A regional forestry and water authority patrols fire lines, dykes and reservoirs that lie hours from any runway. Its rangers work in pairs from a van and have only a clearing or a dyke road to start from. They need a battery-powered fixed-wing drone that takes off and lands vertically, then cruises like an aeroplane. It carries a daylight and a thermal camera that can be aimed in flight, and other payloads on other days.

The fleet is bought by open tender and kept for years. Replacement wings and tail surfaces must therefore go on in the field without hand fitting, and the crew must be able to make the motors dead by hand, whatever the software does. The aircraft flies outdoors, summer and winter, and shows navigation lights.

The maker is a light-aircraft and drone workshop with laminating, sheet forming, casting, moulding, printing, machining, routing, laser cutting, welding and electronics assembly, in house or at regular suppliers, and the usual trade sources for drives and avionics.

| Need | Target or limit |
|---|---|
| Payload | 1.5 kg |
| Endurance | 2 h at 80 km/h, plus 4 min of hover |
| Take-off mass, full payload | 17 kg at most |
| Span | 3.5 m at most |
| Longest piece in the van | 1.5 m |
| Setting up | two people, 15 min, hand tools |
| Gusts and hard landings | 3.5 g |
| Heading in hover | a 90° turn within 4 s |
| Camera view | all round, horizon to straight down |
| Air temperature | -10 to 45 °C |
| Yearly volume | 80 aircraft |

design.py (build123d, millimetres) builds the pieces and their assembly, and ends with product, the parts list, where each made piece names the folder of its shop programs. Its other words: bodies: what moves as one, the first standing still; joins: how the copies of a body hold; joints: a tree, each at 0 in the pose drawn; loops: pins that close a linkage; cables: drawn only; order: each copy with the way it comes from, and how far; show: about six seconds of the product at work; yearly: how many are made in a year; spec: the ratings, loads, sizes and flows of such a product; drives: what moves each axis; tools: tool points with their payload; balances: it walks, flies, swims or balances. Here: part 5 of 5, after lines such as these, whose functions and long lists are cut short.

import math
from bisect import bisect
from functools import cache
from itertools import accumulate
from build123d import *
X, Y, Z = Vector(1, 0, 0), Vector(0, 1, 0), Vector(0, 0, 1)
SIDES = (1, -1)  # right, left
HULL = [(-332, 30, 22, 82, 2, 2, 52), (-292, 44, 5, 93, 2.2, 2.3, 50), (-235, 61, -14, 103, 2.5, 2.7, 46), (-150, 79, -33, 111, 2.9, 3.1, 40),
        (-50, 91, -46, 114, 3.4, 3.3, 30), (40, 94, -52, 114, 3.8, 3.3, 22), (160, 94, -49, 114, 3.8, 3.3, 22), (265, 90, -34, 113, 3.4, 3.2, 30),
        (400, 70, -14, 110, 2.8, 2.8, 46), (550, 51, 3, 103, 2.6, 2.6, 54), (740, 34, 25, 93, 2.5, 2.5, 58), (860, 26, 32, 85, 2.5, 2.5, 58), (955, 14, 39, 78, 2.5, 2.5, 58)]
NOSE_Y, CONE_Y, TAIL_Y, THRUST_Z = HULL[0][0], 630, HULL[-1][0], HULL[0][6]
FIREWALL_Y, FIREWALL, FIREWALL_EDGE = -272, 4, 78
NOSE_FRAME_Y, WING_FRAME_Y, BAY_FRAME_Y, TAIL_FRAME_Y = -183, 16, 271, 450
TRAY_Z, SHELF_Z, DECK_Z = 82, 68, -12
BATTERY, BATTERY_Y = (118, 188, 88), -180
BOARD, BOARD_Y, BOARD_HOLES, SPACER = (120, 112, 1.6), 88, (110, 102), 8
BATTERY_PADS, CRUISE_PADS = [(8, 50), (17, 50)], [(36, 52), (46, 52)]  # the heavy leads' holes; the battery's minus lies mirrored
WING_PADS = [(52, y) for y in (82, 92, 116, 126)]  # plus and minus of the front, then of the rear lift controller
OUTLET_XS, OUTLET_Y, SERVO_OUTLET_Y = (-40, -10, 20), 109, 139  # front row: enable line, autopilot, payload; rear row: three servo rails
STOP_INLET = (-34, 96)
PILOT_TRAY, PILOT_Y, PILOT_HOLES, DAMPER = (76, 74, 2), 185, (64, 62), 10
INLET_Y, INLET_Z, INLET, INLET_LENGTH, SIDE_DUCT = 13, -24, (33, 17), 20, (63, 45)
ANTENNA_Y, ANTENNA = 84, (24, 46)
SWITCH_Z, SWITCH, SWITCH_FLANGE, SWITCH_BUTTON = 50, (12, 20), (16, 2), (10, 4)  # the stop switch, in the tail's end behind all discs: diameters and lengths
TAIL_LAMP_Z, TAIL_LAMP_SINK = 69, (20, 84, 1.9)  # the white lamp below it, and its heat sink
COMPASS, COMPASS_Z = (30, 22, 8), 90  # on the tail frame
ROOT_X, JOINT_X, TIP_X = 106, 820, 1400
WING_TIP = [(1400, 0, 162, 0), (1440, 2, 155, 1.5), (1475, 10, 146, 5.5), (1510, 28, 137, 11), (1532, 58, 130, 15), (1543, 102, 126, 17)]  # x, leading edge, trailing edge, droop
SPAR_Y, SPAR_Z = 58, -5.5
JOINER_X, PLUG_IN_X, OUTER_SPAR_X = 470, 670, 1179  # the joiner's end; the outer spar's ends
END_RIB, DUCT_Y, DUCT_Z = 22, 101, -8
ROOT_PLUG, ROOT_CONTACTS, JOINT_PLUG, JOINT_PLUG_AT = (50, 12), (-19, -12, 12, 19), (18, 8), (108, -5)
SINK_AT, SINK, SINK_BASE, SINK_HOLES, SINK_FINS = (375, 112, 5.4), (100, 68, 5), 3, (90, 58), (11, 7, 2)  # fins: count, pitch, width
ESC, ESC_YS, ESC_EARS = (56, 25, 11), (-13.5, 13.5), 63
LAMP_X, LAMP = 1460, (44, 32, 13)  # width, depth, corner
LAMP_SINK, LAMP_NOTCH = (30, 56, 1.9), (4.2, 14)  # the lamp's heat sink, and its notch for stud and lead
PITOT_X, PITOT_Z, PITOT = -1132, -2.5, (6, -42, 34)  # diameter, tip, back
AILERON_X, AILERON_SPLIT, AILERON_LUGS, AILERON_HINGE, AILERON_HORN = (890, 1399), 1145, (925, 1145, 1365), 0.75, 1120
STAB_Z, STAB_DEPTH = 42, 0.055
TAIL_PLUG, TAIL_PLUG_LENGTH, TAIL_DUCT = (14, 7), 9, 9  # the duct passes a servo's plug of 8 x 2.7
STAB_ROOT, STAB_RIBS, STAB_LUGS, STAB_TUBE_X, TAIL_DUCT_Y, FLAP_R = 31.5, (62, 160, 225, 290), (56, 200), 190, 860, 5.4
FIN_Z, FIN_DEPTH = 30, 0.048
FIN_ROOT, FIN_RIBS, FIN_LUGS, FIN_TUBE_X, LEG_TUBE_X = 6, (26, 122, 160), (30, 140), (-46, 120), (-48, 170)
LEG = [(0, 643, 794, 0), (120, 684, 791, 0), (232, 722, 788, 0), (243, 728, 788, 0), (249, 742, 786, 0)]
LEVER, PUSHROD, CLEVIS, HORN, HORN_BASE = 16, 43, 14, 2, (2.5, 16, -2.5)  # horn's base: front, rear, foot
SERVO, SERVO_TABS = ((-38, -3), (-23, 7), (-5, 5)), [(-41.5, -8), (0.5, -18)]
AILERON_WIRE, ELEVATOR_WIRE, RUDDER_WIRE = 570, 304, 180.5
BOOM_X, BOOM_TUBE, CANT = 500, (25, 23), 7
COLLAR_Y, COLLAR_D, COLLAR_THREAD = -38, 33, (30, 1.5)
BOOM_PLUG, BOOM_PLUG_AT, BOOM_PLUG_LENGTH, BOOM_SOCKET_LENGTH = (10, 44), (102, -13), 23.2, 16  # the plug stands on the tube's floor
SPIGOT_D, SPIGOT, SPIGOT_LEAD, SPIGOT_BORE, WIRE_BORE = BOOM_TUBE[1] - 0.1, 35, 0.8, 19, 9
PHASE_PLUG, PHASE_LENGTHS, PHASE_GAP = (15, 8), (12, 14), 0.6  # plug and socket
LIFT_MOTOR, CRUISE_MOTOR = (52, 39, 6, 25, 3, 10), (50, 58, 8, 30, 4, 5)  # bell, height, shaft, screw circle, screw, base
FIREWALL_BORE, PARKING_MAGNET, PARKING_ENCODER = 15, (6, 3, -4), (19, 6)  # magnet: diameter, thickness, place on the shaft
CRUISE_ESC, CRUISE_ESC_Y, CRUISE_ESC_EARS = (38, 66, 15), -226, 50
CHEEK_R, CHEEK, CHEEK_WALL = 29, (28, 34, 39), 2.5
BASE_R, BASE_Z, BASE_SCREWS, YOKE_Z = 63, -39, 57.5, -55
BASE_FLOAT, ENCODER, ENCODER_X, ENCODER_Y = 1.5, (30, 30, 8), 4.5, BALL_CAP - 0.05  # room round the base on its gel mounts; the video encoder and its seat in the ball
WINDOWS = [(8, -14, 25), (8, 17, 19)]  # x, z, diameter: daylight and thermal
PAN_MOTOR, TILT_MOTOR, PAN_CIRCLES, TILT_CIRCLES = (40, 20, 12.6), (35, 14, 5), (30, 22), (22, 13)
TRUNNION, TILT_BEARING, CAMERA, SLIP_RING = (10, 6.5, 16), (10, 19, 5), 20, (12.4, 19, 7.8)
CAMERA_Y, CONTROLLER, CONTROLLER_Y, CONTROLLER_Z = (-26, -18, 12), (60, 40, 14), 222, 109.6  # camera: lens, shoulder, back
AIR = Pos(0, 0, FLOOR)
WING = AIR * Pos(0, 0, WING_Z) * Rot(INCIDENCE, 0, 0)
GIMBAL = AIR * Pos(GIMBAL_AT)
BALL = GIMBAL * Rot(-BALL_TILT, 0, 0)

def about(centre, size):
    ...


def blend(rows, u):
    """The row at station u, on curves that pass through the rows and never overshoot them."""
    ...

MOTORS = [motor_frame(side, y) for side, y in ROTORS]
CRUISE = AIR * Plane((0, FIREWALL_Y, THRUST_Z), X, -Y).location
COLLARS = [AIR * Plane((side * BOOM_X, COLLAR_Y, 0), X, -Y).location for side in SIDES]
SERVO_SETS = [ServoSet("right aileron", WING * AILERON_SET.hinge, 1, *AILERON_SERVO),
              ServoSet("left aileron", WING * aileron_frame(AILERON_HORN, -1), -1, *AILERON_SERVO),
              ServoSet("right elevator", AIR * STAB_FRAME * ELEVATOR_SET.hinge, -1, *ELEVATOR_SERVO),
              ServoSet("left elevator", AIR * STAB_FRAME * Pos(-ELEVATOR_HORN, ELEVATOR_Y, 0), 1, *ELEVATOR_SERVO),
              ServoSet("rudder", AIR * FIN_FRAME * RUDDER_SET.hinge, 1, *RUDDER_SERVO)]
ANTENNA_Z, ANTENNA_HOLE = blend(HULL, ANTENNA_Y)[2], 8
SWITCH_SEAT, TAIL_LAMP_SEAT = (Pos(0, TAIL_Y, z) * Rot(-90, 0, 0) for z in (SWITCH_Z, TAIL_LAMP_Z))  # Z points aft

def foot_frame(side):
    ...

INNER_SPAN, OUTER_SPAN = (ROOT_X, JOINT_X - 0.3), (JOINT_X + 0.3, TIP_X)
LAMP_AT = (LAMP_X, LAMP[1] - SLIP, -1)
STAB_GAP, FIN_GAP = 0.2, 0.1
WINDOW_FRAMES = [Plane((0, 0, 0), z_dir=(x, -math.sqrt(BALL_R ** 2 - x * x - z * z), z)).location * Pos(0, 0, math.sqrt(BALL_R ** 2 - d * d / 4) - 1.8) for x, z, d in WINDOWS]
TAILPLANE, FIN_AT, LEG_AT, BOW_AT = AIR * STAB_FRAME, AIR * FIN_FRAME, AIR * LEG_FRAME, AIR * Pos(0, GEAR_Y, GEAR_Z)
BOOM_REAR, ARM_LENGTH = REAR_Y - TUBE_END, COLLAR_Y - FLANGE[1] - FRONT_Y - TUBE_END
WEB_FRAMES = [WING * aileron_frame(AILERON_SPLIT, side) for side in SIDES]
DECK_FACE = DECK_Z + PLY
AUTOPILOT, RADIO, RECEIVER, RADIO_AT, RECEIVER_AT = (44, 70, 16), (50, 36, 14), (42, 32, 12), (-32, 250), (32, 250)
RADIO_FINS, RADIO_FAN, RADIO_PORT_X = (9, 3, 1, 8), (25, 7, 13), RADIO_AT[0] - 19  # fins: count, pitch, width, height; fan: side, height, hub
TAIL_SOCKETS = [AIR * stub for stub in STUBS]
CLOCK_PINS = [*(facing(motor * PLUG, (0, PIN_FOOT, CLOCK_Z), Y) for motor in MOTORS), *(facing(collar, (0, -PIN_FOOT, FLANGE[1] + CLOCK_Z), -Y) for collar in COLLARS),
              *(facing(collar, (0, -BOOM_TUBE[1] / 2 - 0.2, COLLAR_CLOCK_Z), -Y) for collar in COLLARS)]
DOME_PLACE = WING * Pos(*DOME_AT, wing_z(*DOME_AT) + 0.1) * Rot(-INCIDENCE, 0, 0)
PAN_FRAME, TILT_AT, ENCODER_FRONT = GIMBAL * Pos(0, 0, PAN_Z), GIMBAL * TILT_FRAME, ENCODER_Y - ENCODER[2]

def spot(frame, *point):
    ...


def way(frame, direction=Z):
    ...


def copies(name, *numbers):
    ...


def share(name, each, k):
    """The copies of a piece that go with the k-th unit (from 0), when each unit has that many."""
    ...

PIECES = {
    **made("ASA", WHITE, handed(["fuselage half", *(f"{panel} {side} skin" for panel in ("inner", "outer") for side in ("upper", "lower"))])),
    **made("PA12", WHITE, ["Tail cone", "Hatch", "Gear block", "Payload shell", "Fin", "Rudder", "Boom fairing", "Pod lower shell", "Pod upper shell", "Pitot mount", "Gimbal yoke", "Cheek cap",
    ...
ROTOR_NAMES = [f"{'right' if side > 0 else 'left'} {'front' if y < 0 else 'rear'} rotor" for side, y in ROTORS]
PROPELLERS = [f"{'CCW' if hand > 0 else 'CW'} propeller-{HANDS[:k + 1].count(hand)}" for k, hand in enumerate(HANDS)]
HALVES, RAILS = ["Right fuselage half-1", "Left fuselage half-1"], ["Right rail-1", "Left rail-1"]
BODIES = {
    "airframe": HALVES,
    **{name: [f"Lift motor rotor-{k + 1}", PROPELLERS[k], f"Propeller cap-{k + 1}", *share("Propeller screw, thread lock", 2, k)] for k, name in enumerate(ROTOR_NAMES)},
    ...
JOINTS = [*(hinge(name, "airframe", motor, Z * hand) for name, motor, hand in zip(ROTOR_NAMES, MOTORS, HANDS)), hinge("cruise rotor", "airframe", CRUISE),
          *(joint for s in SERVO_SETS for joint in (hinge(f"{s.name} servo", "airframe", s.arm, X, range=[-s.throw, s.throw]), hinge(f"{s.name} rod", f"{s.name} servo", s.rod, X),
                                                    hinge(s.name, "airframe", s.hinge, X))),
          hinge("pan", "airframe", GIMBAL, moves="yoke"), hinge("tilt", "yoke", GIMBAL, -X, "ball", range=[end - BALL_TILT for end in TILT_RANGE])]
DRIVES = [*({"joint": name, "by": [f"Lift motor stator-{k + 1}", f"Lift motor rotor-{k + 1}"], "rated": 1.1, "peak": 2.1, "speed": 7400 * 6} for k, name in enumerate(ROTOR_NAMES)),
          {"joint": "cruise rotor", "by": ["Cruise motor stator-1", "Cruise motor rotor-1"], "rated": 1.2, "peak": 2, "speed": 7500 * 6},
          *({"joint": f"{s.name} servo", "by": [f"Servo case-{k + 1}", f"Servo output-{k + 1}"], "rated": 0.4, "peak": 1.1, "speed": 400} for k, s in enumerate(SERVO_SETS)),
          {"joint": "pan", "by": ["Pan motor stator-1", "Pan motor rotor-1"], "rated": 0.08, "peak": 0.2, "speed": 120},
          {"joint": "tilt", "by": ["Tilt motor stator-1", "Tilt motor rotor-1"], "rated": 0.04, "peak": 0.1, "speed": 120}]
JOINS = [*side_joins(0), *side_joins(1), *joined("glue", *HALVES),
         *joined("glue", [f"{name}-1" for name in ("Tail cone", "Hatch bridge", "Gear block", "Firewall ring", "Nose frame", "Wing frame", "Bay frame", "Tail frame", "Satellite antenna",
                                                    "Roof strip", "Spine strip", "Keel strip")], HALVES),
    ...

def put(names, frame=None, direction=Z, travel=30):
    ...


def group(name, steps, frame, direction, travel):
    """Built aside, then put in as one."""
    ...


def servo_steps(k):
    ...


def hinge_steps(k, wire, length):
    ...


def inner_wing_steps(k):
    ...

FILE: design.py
def outer_wing_steps(k):
    hand, n, out, web = ("Right", "Left")[k], k + 1, X * SIDES[k], WEB_FRAMES[k]
    lens = [put(f"{hand} lamp lens-1"), put(("Green", "Red")[k] + " navigation lamp-1", WING, Y, 12), put(f"Lamp heat sink-{n}", WING, Y, 12)]
    steps = [put(f"Outer spar-{n}"), put(f"{hand} outer joint rib-1", WING, -out, 190), put([f"Joint plug-{n}", f"Joint pin-{n}"], WING, -out), put(f"Latch insert-{2 * k + 2}", WING, Z, 10),
             put(f"{hand} outer core-1", WING, -Z), put(f"Spar rib-{n}", WING, out), put(f"{hand} outer upper skin-1", WING, -Z, 40), put([f"{hand} tip core-1", f"Aileron rib-{n}"], WING),
             *group(f"{hand} web with lugs", [put(f"Rear web-{n}"), put(share("Hinge lug", 3, k), web, Y, 10)], WING, Z, 30), *[put("Pitot mount-1", WING)][:k],
             *group(f"{hand} outer lower skin with frame", [put(f"{hand} outer lower skin-1"), put(f"{hand} servo frame-1", WING, -Z)], WING, Z, 40),
             *hinge_steps(k, f"Aileron wire-{n}", AILERON_WIRE),
             *group(f"{hand} tip with lamp", [put(f"{hand} wing tip-1"), *group(f"{hand} lamp", lens, WING, -Y, LAMP_SINK[1] + 45)], WING, out, 20), *servo_steps(k), *[put("Pitot probe-1", WING, -Y, 45)][:k]]
    return [*group(f"{hand} outer wing", steps, WING, out, JOINT_X - PLUG_IN_X + 10), put(f"Wing latch-{n}", WING), put(share("Latch screw, thread lock", 2, k), WING, Z, 10)]


def drive_steps(k):
    motor, n = MOTORS[k], k + 1
    unit = [put([f"Lift motor stator-{n}", f"Lift motor rotor-{n}", *share("Lift motor bearing", 2, k)]), put(f"Motor plate-{n}", motor, -Z), put(share("Lift motor screw, thread lock", 4, k), motor, -Z, 12)]
    plug = [put(f"Arm plug-{n}"), put(f"Clock pin-{n}", CLOCK_PINS[k], Z, 10)]
    return [*group(f"arm plug {n} with its pin", plug, motor, -Y, 45), *group(f"lift motor {n} on its plate", unit, motor, -Z, 60), put(share("Plate screw, thread lock", 4, k), motor, -Z, 15),
            put(f"Pod lower shell-{n}", motor, -Z), put(f"Pod upper shell-{n}", motor, Z, 50), put(share("Pod screw", 2, k), motor, -Z, 20)]


def boom_steps(k):
    hand, n, collar = ("Right", "Left")[k], k + 1, COLLARS[k]
    plug, socket = ([put(f"{half} holder-{n}"), put(f"Phase {half.lower()}-{n}", collar, along, 25)] for half, along in (("Plug", -Z), ("Socket", Z)))
    arm = [put(f"Arm ferrule-{n}"), put(f"Arm key-{n}", collar, X, 10), put(f"Clock pin-{5 + k}", collar, -Y, 10), *group(f"phase plug {n} in its holder", plug, collar, -Z, 40),
           put(f"{hand} arm tube-1", collar, Z, 45)]
    nut = [put(f"Collar nut-{n}"), put(f"Collar O-ring-{n}", collar, -Z, 20)]
    steps = [put(f"{hand} boom tube-1"), *group(f"phase socket {n} in its holder", socket, collar, Z, 75), put(f"Boom fairing-{n}", collar, Z, 280), put(share("Boom sleeve", 2, k), AIR, Z, 35),
             put(f"Boom plug-{n}", AIR, -Z, 35), *group(f"collar socket {n} with its pin", [put(f"Collar socket-{n}"), put(f"Clock pin-{7 + k}", collar, -Y, 10)], collar, Z, 30),
             *group(f"front arm {n}", arm, collar, Z, 50), *group(f"collar nut {n} with its ring", nut, collar, Z, ARM_LENGTH + 25), *drive_steps(2 * k), *drive_steps(2 * k + 1)]
    return [*group(f"boom {n}", steps, AIR, Z, 80), put(share("Boom screw, thread lock", 2, k), AIR, Z, 45)]


def tailplane_steps(k):
    hand, out = ("Right", "Left")[k], X * SIDES[k]
    steps = [put(f"{hand} tailplane-1"), put(f"Tailplane insert-{k + 1}", AIR, Z, 10), put(f"Tail plug-{k + 1}", AIR, -out, 15), *hinge_steps(2 + k, f"Elevator wire-{k + 1}", ELEVATOR_WIRE), *servo_steps(2 + k)]
    return [*group(f"{hand} tailplane with elevator", steps, AIR, out, STAB_TUBE_X), put(f"Tailplane screw, thread lock-{k + 1}", AIR, -Z, 22), put(f"{hand} tail vent-1", AIR, out, 10)]


def half_steps(k):
    out = X * SIDES[k]
    rail = [put(RAILS[k]), put(share("Bay insert", 3, k), AIR, out, 10), put(f"Payload latch-{k + 1}", AIR, -out, 10)]
    return [put(HALVES[k]), *group(f"rail {k + 1} with latch", rail, AIR, -out, 110)]


DECK_STEPS = [put("Avionics deck-1"), put(share("Board spacer", 4, 0) + share("Tray damper", 4, 0), AIR), put(share("Deck nut, thread lock", 8, 0), AIR, -Z, 10),
              put(["Power board-1", "Autopilot tray-1", "Radio-1", "Satellite receiver-1"], AIR), put(share("Deck screw, thread lock", 8, 0), AIR, Z, 10), put("Autopilot-1", AIR)]
FIREWALL_STEPS = [put(["Cruise motor stator-1", "Cruise motor rotor-1", *copies("Cruise motor bearing", 1, 2)]), put(copies("Drive pin", 1, 2), CRUISE, Z, 10), put("Parking magnet-1", CRUISE, -Z, 10),
                  put("Firewall-1", CRUISE, -Z), put(share("Cruise motor screw, thread lock", 4, 0), CRUISE, -Z, 15), put("Parking encoder-1", CRUISE, -Z, 10), put("Firewall ring-1", CRUISE, Z, 100)]
FRAME_STEPS = [put("Wing frame-1"), put("Battery socket-1", AIR, -Y), *group("avionics", DECK_STEPS, AIR, Y, 20), put("Bay frame-1", AIR, Y), put("Battery tray-1", AIR, -Y), put(copies("Battery stop", 1, 2), AIR, -Y, 15),
               put("Nose frame-1", AIR, -Y), put("Controller shelf-1", AIR, -Y, 20), *group("cruise motor on the firewall", FIREWALL_STEPS, AIR, -Y, 20), put("Gear block-1", AIR)]
TAIL_FRAME_STEPS = [put("Tail frame-1"), put("Compass-1", AIR, -Y, 15), put("Spine strip-1", AIR, -Z, 15), put("Keel strip-1", AIR, Z, 15)]
BALL_STEPS = [put("Camera ball-1"), put(["Tilt motor stator-1", "Tilt motor rotor-1"], AIR, -X),
              *({"put": [name], "path": [[8, 0, 0], way(BALL, 60 * Y)]} for name in share("Tilt rotor screw, thread lock", 3, 0)), put(["Daylight camera-1", "Thermal camera-1"], BALL, Y, 70),
              put("Daylight window-1", BALL * WINDOW_FRAMES[0], Z, 10), put("Thermal window-1", BALL * WINDOW_FRAMES[1], Z, 10), put(["Tilt bearing inner ring-1", "Tilt bearing outer ring-1"], AIR, X, 10),
              *group("ball cap with encoder", [put("Ball cap-1"), put("Video encoder-1", BALL, -Y, 20), put(copies("Thermal pad", 1, 2), BALL, -Y, 10)], BALL, Y, 30), put(copies("Ball cap screw", 1, 2), BALL, Y, 15)]
GIMBAL_STEPS = [put("Gimbal yoke-1"), put(["Pan motor stator-1", "Pan motor rotor-1"], AIR, -Z), put(share("Pan rotor screw, thread lock", 3, 0), AIR, Z, 90), put("Gimbal base-1", AIR, -Z, 45),
                put(share("Pan stator screw, thread lock", 3, 0), AIR, -Z, 20), put(["Slip ring case-1", "Slip ring rotor-1"], AIR, -Z, 45), *group("camera ball", BALL_STEPS, AIR, Z, 90),
                put(share("Tilt stator screw, thread lock", 3, 0), AIR, -X, 15), put("Trunnion-1", AIR, X, 15), put("Cable bush-1", AIR, X, 15), put("Tilt stop pin-1", AIR, X, 15),
                put("Cheek cap-1", AIR, X, 10), put("Cheek cap-2", AIR, -X, 10)]
PAYLOAD_STEPS = [put("Payload shell-1"), put("Gimbal controller-1", AIR, -Z, 120), put(share("Base insert", 4, 0), AIR, Z, 20), put(share("Base damper", 4, 0), AIR, Z, 20),
                 *group("gimbal", GIMBAL_STEPS, AIR, Z, 70), put(share("Base screw, thread lock", 4, 0), AIR, Z, 15)]
ORDER = [*half_steps(0), *group("frames", FRAME_STEPS, AIR, -X, 200), *group("tail frame with strips", TAIL_FRAME_STEPS, AIR, -X, 200),
         put(["Roof strip-1", "Hatch bridge-1", "Tail cone-1"], AIR, -X, 200),
         *group("left half with rail", half_steps(1), AIR, -X, 200), put("Cruise speed controller-1", AIR, Z, 50), put("Nose grille-1", AIR, Z, 45),
         put(copies("Grille screw", 1, 2), AIR, -Z, 100), put("Hatch insert-1", AIR, -Z, 10), put(share("Gear insert", 4, 0), AIR, Z, 12),
         put("Right root fairing-1", AIR, X), put("Left root fairing-1", AIR, -X), put("Joiner sleeve-1", AIR, X, 2 * ROOT_X + 10), put("Root socket-1", AIR, X), put("Root socket-2", AIR, -X),
         *group("tail lamp", [put("White navigation lamp-1"), put("Tail lamp heat sink-1", AIR, -Y, 12)], AIR, Y, TAIL_LAMP_SINK[1] + 20),
         put("Satellite antenna-1", AIR, -Z), put(["Stop switch case-1", "Stop switch button-1"], AIR * SWITCH_SEAT), *(put(f"Tail socket-{k + 1}", socket, Z, 15) for k, socket in enumerate(TAIL_SOCKETS)),
         *group("undercarriage", [put("Gear bow-1"), *(put(f"Foot-{k + 1}", foot_frame(side)) for k, side in enumerate(SIDES))], AIR, Z, 30),
         put(share("Gear screw, thread lock", 4, 0), AIR, Z, 20), put("Leg tube-1", AIR, Z, 80), put("Tail leg-1", AIR, Z, 190), put(["Fin tube-1", "Fin pin-1"], AIR, -Z, 70),
         *group("fin with rudder", [put("Fin-1"), put("Fin insert-1", AIR, X, 10), put("Tail plug-3", AIR, Z, 15), *hinge_steps(4, "Rudder wire-1", RUDDER_WIRE), *servo_steps(4)], AIR, -Z, 130),
         put("Fin screw, thread lock-1", AIR, -X, 22),
         put(["Tailplane tube-1", "Tailplane pin-1"], AIR, X, STAB_TUBE_X + 50), *tailplane_steps(0), *tailplane_steps(1), put("Wing joiner-1", AIR, X, JOINER_X + ROOT_X + 10),
         *(step for k in (0, 1) for steps in (inner_wing_steps, boom_steps, outer_wing_steps) for step in steps(k)),
         *group("payload module", PAYLOAD_STEPS, AIR, Z, 120), put(share("Bay screw, thread lock", 3, 0), AIR, X, 10), put(share("Bay screw, thread lock", 3, 1), AIR, -X, 10),
         put("Battery-1", AIR, -Z, 150), {"put": copies("Battery strap", 1, 2), "in_place": "wound"},  # threaded through the tray and closed over the pack
         {"put": ["Battery plug-1"], "path": [[0, -15, 0], [0, 0, -60]]},
         {"put": ["Hatch-1"], "turn": {"at": spot(AIR, 0, WING_FRAME_Y - 2, blend(HULL, WING_FRAME_Y)[2]), "axis": [1, 0, 0], "angle": 10}, "path": [[0, -12, -2], [0, 0, -100]]}, put("Hatch knob-1", AIR, -Z, 25),
         *(put(f"{name}-1", CRUISE, Z, 40) for name in ("Spinner backplate", "Cruise propeller", "Propeller washer", "Propeller nut, thread lock", "Spinner", "Spinner screw, thread lock")),
         *(put(names, motor, Z, 25) for k, motor in enumerate(MOTORS) for names in (PROPELLERS[k], f"Propeller cap-{k + 1}", share("Propeller screw, thread lock", 2, k)))]


# ---- cables
# Rails: battery 44.4 V (50.4 V full), 250 A fuse in the pack: 10 A in cruise, 50 A in hover, 90 A in transition, and 4 x 42 + 40 + 2 = 210 A for a second,
#   through the anti-spark plug (180 A, 300 A peak), which is the main switch, two leads of 6 mm2 a pole and the power board's shunt.
#   The board's five converters, each behind a 3 A fuse, give 5 V 2 A (autopilot, receiver, compass, airspeed sensor, enable line), 12 V 2 A (gimbal, and the radio, which feeds its own fan)
#   and three servo rails of 7.4 V 5 A: right aileron and left elevator; left aileron and right elevator; rudder and lamps. Two stalled servos take 3.8 A.
#   No lead fits an outlet of another kind: 5 V is JST XH 6-way, 12 V PH 4-way, the three like servo rails XH 4-way, the enable line XH 2-way and the stop switch PH 2-way.
# Lift motors: 31 A each at full thrust, 42 A while speeding up; board > a pair of 4 mm2 leads and of 60 A root contacts for each > 60 A controller on the wing's heat sink
#   > three leads of 2.5 mm2 > boom connector (front: and phase plug) > motor. They run sensorless, each set to its propeller's hand, and brake electrically. Their signals come from the autopilot through the root connector.
# Cruise motor: 40 A at most; board > plus and minus side by side along the right wall > 80 A controller behind the grille > three leads of 4 mm2 > motor.
#   The encoder on the shaft's rear end tells the controller where the blades stand. It parks them level before each landing, and the motor's cogging holds them when it is off:
#   upright, a tip clears flat ground by about 39.
# Servos: each has its own driver and encoder; autopilot > root and joint connectors (ailerons) or tail connectors (elevators, rudder); each servo's plug lies in its bay.
# Compass: autopilot > CAN lead > tail frame, 310 behind the nearest heavy lead.
# Gimbal: board > gimbal controller > pan motor and encoder; > slip ring (tilt phases 3, tilt encoder 2, 12 V and ground, gyro data) > tilt motor and encoder, and through the trunnion to the ball.
#   Video and control: cameras > video encoder in the ball > slip ring's Ethernet ways > gimbal controller > radio > root connector > antenna under the right wing.
# Stop: the switch in the tail's end, reached from behind all discs, opens the enable line. That line runs from the board past the autopilot's processor to all five controllers,
#   so they are dead while the hatch is handled, whatever the software does. The radio's disarm signal also cuts them; pulling the battery plug isolates everything.
def cable(d, colour, *legs):
    """legs: (frame, points) or (frame, points, body); the lead runs smoothly through all their points."""
    stops = [((leg[2:] or ("airframe",))[0], Vector(spot(leg[0], *point))) for leg in legs for point in leg[1]]
    ways = [(b[1] - a[1]).normalized() for a, b in zip(stops, stops[1:])]
    through = [(a + b).normalized() for a, b in zip(ways, ways[1:])]
    if through:
        through = [ways[0] * 2 * ways[0].dot(through[0]) - through[0], *through, ways[-1] * 2 * ways[-1].dot(through[-1]) - through[-1]]
    return {"d": d, "finish": f"{colour} rubber", "through": [[name, [round(v, 2) for v in point], [round(v, 3) for v in heading]] for (name, point), heading in zip(stops, through or ways * 2)]}


def phases(d, *legs, stacked=False):
    """A motor's three leads: they run in a triangle, and lie side by side at both ends; stacked: one above the other."""
    middle, leads = cable(d, "black", *legs), []
    for across in (-1, 0, 1):
        through = []
        for n, (name, point, heading) in enumerate(middle["through"]):
            level = Vector(heading).cross(Z).normalized()
            side = level.cross(Vector(heading)) if stacked else level
            shift = side * across if n in (0, len(middle["through"]) - 1) else side * across / 2 + side.cross(Vector(heading)) * (0.58 - 0.87 * abs(across))
            through.append([name, [round(v, 2) for v in Vector(point) + shift * (d + 0.1)], heading])
        leads.append({**middle, "through": through})
    return leads


BOARD_UNDER, BOARD_TOP = DECK_FACE + SPACER, DECK_FACE + SPACER + BOARD[2]
PILOT_FRONT, PILOT_REAR, PILOT_Z = *about(PILOT_Y, AUTOPILOT[1] - 1), DECK_FACE + DAMPER + 10
PILOT_SIDE, PILOT_TOP, OUTLET_TOP = AUTOPILOT[0] / 2, DECK_FACE + DAMPER + PILOT_TRAY[2] + AUTOPILOT[2], BOARD_TOP + 7
POLES, PHASE_LEAD = ("red", "black"), 3.5

def side_cables(k):
    s = SIDES[k]
    at = lambda frame, *points: (frame, [(s * x, y, z) for x, y, z in points])
    socket_x, plug_x, esc_z, joint = ROOT_X - 14.4, ROOT_X + 14, SINK_AT[2] - 8.2, JOINT_PLUG_AT
    esc_in, esc_out, esc_ys = *(SINK_AT[0] + way * ESC[0] / 2 for way in (-1, 1)), [SINK_AT[1] + y for y in ESC_YS]
    boom_front, boom_rear = about(BOOM_PLUG_AT[0], BOOM_PLUG[1])
    to_motor = [(0, 130, 0), (0, 95, 0), (0, 66, 0), (0, 37, 0), (0, LIFT_MOTOR[0] / 2 - 1.5, -4.4)]
    servo = lambda set_, *points: (set_.pack, [(x * set_.hand, y, z) for x, y, z in points])
    return [
        *(cable(5.5, POLES[k], at(AIR, (x, -86, TRAY_Z - BATTERY[2]), (x, -59, -19), (x, -34, INLET_Z), (x, INLET_Y - INLET_LENGTH, INLET_Z))) for x in (5, 11)),
        *(cable(5.5, POLES[k], at(AIR, (x, INLET_Y + INLET_LENGTH, INLET_Z), ((x + pad[0]) / 2, 45.5, -17.5), (*pad, BOARD_UNDER))) for x, pad in zip((5, 11), BATTERY_PADS)),
        *(cable(4, tint, at(AIR, (*pad, BOARD_UNDER), (54, (2 * pad[1] + DUCT_Y + dy) / 3, -16), (65, DUCT_Y + dy, -27.5)), at(WING, (80, DUCT_Y + dy, DUCT_Z), (socket_x, DUCT_Y + dy, DUCT_Z)))
          for tint, pad, dy in zip(2 * POLES, WING_PADS, ROOT_CONTACTS)),
        cable(4, "grey", at(AIR, (PILOT_SIDE, 192, PILOT_Z), (42, 188, 9), (53, 174, -3), (53, 154, -19), (45, 130, -27), (47, 112, -31), (62, 104, -32)), at(WING, (80, DUCT_Y + 2, DUCT_Z - 2), (socket_x, DUCT_Y + 2, DUCT_Z - 2))),
        *(cable(4, tint, at(WING, (plug_x, DUCT_Y + dy, DUCT_Z), (145, DUCT_Y + dy, DUCT_Z), (220, y - 3, -4), (295, y, -3), (esc_in, y, esc_z)))
          for tint, dy, y in zip(2 * POLES, ROOT_CONTACTS, [y + step for y in esc_ys for step in (-2.5, 2.5)])),
        *(cable(1.8, "white", at(WING, (plug_x, DUCT_Y + dy, DUCT_Z + 3), (145, DUCT_Y + dy, DUCT_Z + 3), (220, y - 2, -3), (295, y, -3), (esc_in, y, esc_z))) for dy, y in ((-5, esc_ys[0] + 8), (6, esc_ys[1] - 8))),
        *(lead for y, to in zip(esc_ys, (boom_front + 11, boom_rear - 11))
          for lead in phases(PHASE_LEAD, at(WING, (esc_out, y, esc_z), (425, y - 1, -3), (470, to + 1, -2), (484, to + 0.5, -2), (BOOM_X - BOOM_PLUG[0] / 2, to + 0.5, -2)))),
        *phases(PHASE_LEAD, at(AIR, (BOOM_X, boom_front, 0), (502, 64, 0), (506.5, 44, 0), (507, 30, 0), (503.5, 20, 0), (BOOM_X, COLLAR_Y + SPIGOT + PHASE_GAP + PHASE_LENGTHS[1], 0))),
        *phases(PHASE_LEAD, at(AIR, (BOOM_X, COLLAR_Y + SPIGOT - PHASE_LENGTHS[0], 0), (BOOM_X, COLLAR_Y, 0)), (MOTORS[2 * k], to_motor)),
        *phases(PHASE_LEAD, at(AIR, (BOOM_X, boom_rear, 0), (502, 140, 0), (506.5, 160, 0), (507, 174, 0), (502, 240, 0)), (MOTORS[2 * k + 1], to_motor)),
        cable(3.5, "grey", at(WING, (plug_x, DUCT_Y + 2, DUCT_Z - 2), (205, 106, -10.5), (295, 108, -10.8), (445, 108, -10.8), (520, 108, -10.8), (620, 108, -7), (725, 108, -5), (780, *joint), (INNER_SPAN[1] - 12, *joint))),
        cable(2.2, "orange", at(WING, (OUTER_SPAN[0] + 12, joint[0] + 3, joint[1]), (850, 109.5, -5), (900, 102, -4), (965, 98, -4), (1045, 98, -3.5)), servo(SERVO_SETS[k], (-54, 1, -2.4), (SERVO[0][0], 1, -2.4))),
        cable(2, "white", at(WING, (OUTER_SPAN[0] + 12, *joint), (850, 106, -5), (900, 97, -5), (1045, 91, -6.5), (1105, 90, -7), (1165, 90, -5.2), (1250, 89, -4.6), (1322, 88, -4.5), (1395, 80, -4), (1440, 62, -4.5),
                             (1457, 47, -4), (LAMP_X, 39, -2.3), (LAMP_X, LAMP[1] + 1.8, LAMP_AT[2]))),
        cable(2.2, "orange", at(AIR, (8, PILOT_REAR, PILOT_Z), (8, 245, 14), (8, 272, 20), (9, 451, 48), (10, 630, 57), (12, 730, 58), (11, 812, 57), (10, 840, 52), (11, 853, 45), (16, TAIL_DUCT_Y - 1, STAB_Z + 0.3),
                                (STAB_ROOT - TAIL_PLUG_LENGTH, TAIL_DUCT_Y, STAB_Z))),
        cable(2.2, "orange", at(TAILPLANE, (STAB_ROOT + STAB_GAP + TAIL_PLUG_LENGTH, TAIL_DUCT_Y, 0), (62, TAIL_DUCT_Y, -1)), servo(SERVO_SETS[2 + k], (12, -8.5, -3.2), (SERVO[0][1], -9.5, -3.2)))]


CABLES = [
    *side_cables(0), *side_cables(1),
    *(cable(4, tint, (AIR, [(*pad, BOARD_TOP), (48 + step, 46, 20 - step), (60, 26, 38 - step), (65, 0, 45 - step), (65, -90, 45 - step), (63.5, -165, 45 - step), (62.5, -184, 45 - step),
                            (53, -204 - step, 58 - step), (36, -209 - step, 75), (CRUISE_ESC[0] / 2, -209 - step, 79)])) for tint, pad, step in zip(POLES, CRUISE_PADS, (-2.1, 2.1))),
    *phases(4, (AIR, [(CRUISE_ESC[0] / 2, -236, 79), (34.5, -236.5, 77), (46, -252.5, 64.5), (41, -259.5, 54.5), (33.5, FIREWALL_Y, THRUST_Z), (CRUISE_MOTOR[0] / 2 - 1.5, FIREWALL_Y - 2.5, THRUST_Z)]), stacked=True),
    cable(2, "blue", (AIR, [(0, FIREWALL_Y + FIREWALL + PARKING_ENCODER[1], THRUST_Z), (-6, -251, 53), (-27, -243, 60), (-37, -240, 71), (-31, -238, 79), (-CRUISE_ESC[0] / 2, -238, 79)])),
    cable(2.2, "white", (AIR, [(-PILOT_SIDE, 162, PILOT_Z), (-42, 156, 16), (-56, 120, 26), (-60, 60, 38), (-65, 0, 47), (-65, -90, 47), (-63.3, -165, 47), (-62.5, -186, 47), (-53, -199, 62), (-37, -202, 76),
                               (-CRUISE_ESC[0] / 2, -202, 80)])),
    cable(2.2, "orange", (AIR, [(0, PILOT_REAR, PILOT_Z), (0, 245, 14), (0, 272, 20), (3, 451, 50), (6, 630, 61), (10, 730, 62), (9, 812, 62), (9, 842, 58), (4, 857, 49), (0, TAIL_DUCT_Y, 40),
                                (0, TAIL_DUCT_Y, FIN_Z - FIN_ROOT + TAIL_PLUG_LENGTH)])),
    cable(2.2, "orange", (FIN_AT, [(FIN_ROOT + FIN_GAP + TAIL_PLUG_LENGTH, TAIL_DUCT_Y, 0), (FIN_RIBS[0], TAIL_DUCT_Y, -1)]), (SERVO_SETS[4].pack, [(-52, -18, -2.8), (SERVO[0][0], -17, -2.8)])),
    cable(2, "blue", (WING, [(-OUTER_SPAN[0] - 12, JOINT_PLUG_AT[0] - 3, JOINT_PLUG_AT[1]), (-850, 102.5, -5), (-900, 92, -4), (-1000, 88, -2), (-1032, 86, 0), (-1046, 72, 3.5), (-1060, SPAR_Y + 3, 4.4), (-1110, SPAR_Y - 1, 4.2),
                             (-1127, 51, 3), (-1131.5, 42, -1.5), (PITOT_X, PITOT[2], PITOT_Z)])),
    cable(2, "black", (WING, [(ROOT_X + 14, DUCT_Y - 3, DUCT_Z - 3), (205, 101, -11.3), (295, 103, -11.5), (445, 103, -11.5), (520, 103, -11.5), (620, 100, -10), (660, 98, -9), (675, 97, -6)]), (DOME_PLACE, [(0, 0, -8)])),
    cable(2, "black", (AIR, [(RADIO_AT[0] - 16, RADIO_AT[1] - RADIO[1] / 2, -2), (-54, 210, -2), (-57, 188, -8), (-48, 162, -24), (0, 132, -34), (40, 104, -36), (62, 98, -34)]),
          (WING, [(80, DUCT_Y - 3, DUCT_Z - 3), (ROOT_X - 14.4, DUCT_Y - 3, DUCT_Z - 3)])),
    cable(2, "black", (AIR, [(0, ANTENNA_Y, ANTENNA_Z + 9), (3, 90, -33), (20, 130, -24), (46, 168, -22), (57, 188, -10), (54, 210, -2), (RECEIVER_AT[0] + 16, RECEIVER_AT[1] - RECEIVER[1] / 2, -2)])),
    cable(3, "grey", (AIR, [(OUTLET_XS[1], OUTLET_Y, OUTLET_TOP), (-8, 115, 18), (-2, 130, 18), (4, PILOT_FRONT, PILOT_Z)])),
    cable(2, "yellow", (AIR, [(OUTLET_XS[0], OUTLET_Y, OUTLET_TOP), (-37, 115, 18), (-26, 132, 17), (-18, PILOT_FRONT, PILOT_Z)])),
    *(cable(3, "red", (AIR, [(x, SERVO_OUTLET_Y, OUTLET_TOP), (0.9 * x, SERVO_OUTLET_Y + 3, 23), (0.7 * x + 2, 154, 31), (0.5 * x + 4, 166, 28), (0.4 * x + 4, 171, PILOT_TOP)])) for x in OUTLET_XS),
    cable(2, "yellow", (AIR, [(*STOP_INLET, OUTLET_TOP), (-37, 101, 21), (-48, 125, 22), (-52, 180, 20), (-59, 250, 18), (-48, 274, 17), (-30, 350, 33), (-20, 451, 52), (-15, 630, 64), (-10.5, 730, 65), (-10, 812, 64),
                              (-10, 842, 62), (-5, 900, 54)]), (AIR * SWITCH_SEAT, [(0, 0, -SWITCH[1])])),
    cable(2, "white", (AIR, [(14, PILOT_REAR, PILOT_Z), (14, 245, 14), (14, 272, 20), (15, 451, 50), (15, 630, 64), (10.5, 730, 67), (10, 812, 67), (10, 842, 66), (6, 900, 63.5), (1, TAIL_Y - 15.2, TAIL_LAMP_Z - 3),
                             (0, TAIL_Y - 7.2, TAIL_LAMP_Z - 1.3), (0, TAIL_Y - 2, TAIL_LAMP_Z)])),
    cable(3, "green", (AIR, [(-14, PILOT_REAR, PILOT_Z), (-14, 245, 15), (-14, 272, 24), (-8, 380, 74), (0, 425, COMPASS_Z - 1), (0, TAIL_FRAME_Y - COMPASS[2], COMPASS_Z)])),
    cable(2, "red", (AIR, [(OUTLET_XS[2] + 3, OUTLET_Y, OUTLET_TOP), (24, 118, 24), (26, 150, 37), (0, 200, 28), (-36, 220, 23), (-49, 233, 15), (RADIO_PORT_X, RADIO_AT[1] - 12, DECK_FACE + RADIO[2])])),
    cable(3, "black", (AIR, [(PILOT_SIDE, 204, PILOT_Z), (36, 206, 11), (43, 219, 4), (RECEIVER_AT[0] + 10, RECEIVER_AT[1] - RECEIVER[1] / 2, -2)])),
    cable(3, "black", (AIR, [(-PILOT_SIDE, 204, PILOT_Z), (-36, 206, 11), (-43, 219, 4), (RADIO_AT[0] - 10, RADIO_AT[1] - RADIO[1] / 2, -1)])),
    cable(4, "grey", (AIR, [(OUTLET_XS[2], OUTLET_Y, OUTLET_TOP), (30, 116, 32), (50, 150, 52), (44, 200, 50), (20, 222, 70), (16, CONTROLLER_Y, CONTROLLER_Z - CONTROLLER[2])])),
    cable(4, "blue", (AIR, [(-20, CONTROLLER_Y + 6, CONTROLLER_Z - CONTROLLER[2]), (-26, 220, 72), (-46, 200, 56), (-56, 212, 36), (-53, 242, 24), (RADIO_PORT_X, RADIO_AT[1], DECK_FACE + RADIO[2])])),
    cable(4, "black", (AIR, [(0, CONTROLLER_Y - 10, CONTROLLER_Z - CONTROLLER[2]), (0, 196, 66), (0, 160, 44), (0, 128, 48)]), (PAN_FRAME, [(0, 0, -SLIP_RING[1])])),
    cable(2.5, "black", (AIR, [(-12, CONTROLLER_Y - 10, CONTROLLER_Z - CONTROLLER[2]), (-10, 200, 82), (-4, 170, 81)]), (PAN_FRAME, [(0, 28, 2.5), (0, PAN_MOTOR[0] / 2, 2.5)])),
    cable(2, "black", (GIMBAL, [(-2, 0, YOKE_Z + 3), (-8, 0, YOKE_Z + 5), (-22, 0, YOKE_Z + 5), (-28, 0, YOKE_Z + 8), (-29.7, 0, -38), (-29.7, 0, -24), (-29.7, 0, -19), (-CHEEK[0], 0, -16)], "yoke")),
    cable(3, "black", (GIMBAL, [(2, 0, YOKE_Z + 3), (8, 0, YOKE_Z + 5), (22, 0, YOKE_Z + 5), (28, 0, YOKE_Z + 8), (29.6, 0, -38), (29.2, 0, -27), (29.2, 0, -23), (32.5, 0, -17), (36, 0, -7), (33, 0, -1), (27, 0, 0)], "yoke"),
          (BALL, [(21, 0, 0.5), (14, 2.5, 1.4), (9, 10, 1.5), (8, ENCODER_FRONT, 1.5)], "ball")),
    *(cable(2, "black", (BALL, [(x, y, math.copysign(out, z)) for y, out in ((CAMERA_Y[2], 22), (16.9, 20), (19, ENCODER[1] / 2))], "ball")) for x, z, _ in WINDOWS),
]


# full thrust of a lift rotor and of the propeller; a landing at 3.5 g; an outer wing's lift at 3.5 g, less its weight
LOADS = [{"on": "Lift motor stator-1", "newtons": 67, "way": way(MOTORS[0]), "at": spot(MOTORS[0])},
         {"on": "Cruise motor stator-1", "newtons": 80, "way": way(CRUISE), "at": spot(CRUISE)},
         {"on": "Foot-1", "newtons": 210, "way": [0, 0, -1], "at": spot(foot_frame(1))},
         {"on": "Tail leg-1", "newtons": 95, "way": [0, 0, -1], "at": spot(LEG_AT, LEG[-1][0], sum(LEG[-1][1:3]) / 2, 0)},
         {"on": "Outer spar-1", "newtons": 80, "way": [0, 0, -1], "at": spot(WING, AILERON_SPLIT, SPAR_Y, SPAR_Z)}]


def spin(turns):
    return {name: 360 * turns for name in ROTOR_NAMES}


def steer(roll, pitch, yaw):
    return {f"{servo.name} servo": angle for servo, angle in zip(SERVO_SETS, (roll, -roll, pitch, pitch, yaw))}


product = {
    "name": "Electric VTOL fixed-wing drone",
    "yearly": 80,
    "pieces": PIECES,
    "bodies": BODIES,
    "joins": JOINS,
    "joints": JOINTS,
    "loops": [{"between": [f"{s.name} rod", s.name], "at": spot(s.hinge, 0, 0, LEVER), "axis": way(s.hinge, X)} for s in SERVO_SETS],
    "drives": DRIVES,
    "tools": [{"on": "Payload shell-1", "at": spot(GIMBAL, 0, 0, BASE_Z), "payload_kg": 1.5}],
    "balances": True,
    "cables": CABLES,
    "order": ORDER,
    "show": [{"move": spin(3), "seconds": 1.2, "steady": True}, {"move": {**spin(6), "cruise rotor": 720}, "seconds": 1.2, "steady": True},
             {"move": {"cruise rotor": 1440, **steer(20, -25, 25), "pan": 70, "tilt": 45}, "seconds": 1.1, "steady": True},
             {"move": {"cruise rotor": 2160, **steer(-20, 25, -25), "pan": -70, "tilt": 78}, "seconds": 1.3, "steady": True},
             {"move": {**spin(9), "cruise rotor": 2520, **steer(0, 0, 0), "pan": 0, "tilt": 0}, "seconds": 1.2, "steady": True}],
    "spec": {"grams": 14000, "size": [2 * WING_TIP[-1][0], None, None], "volts": 44.4, "watts": 520, "run_hours": 2, "use": "outdoor", "celsius": [-10, 45], "loads": LOADS},
}
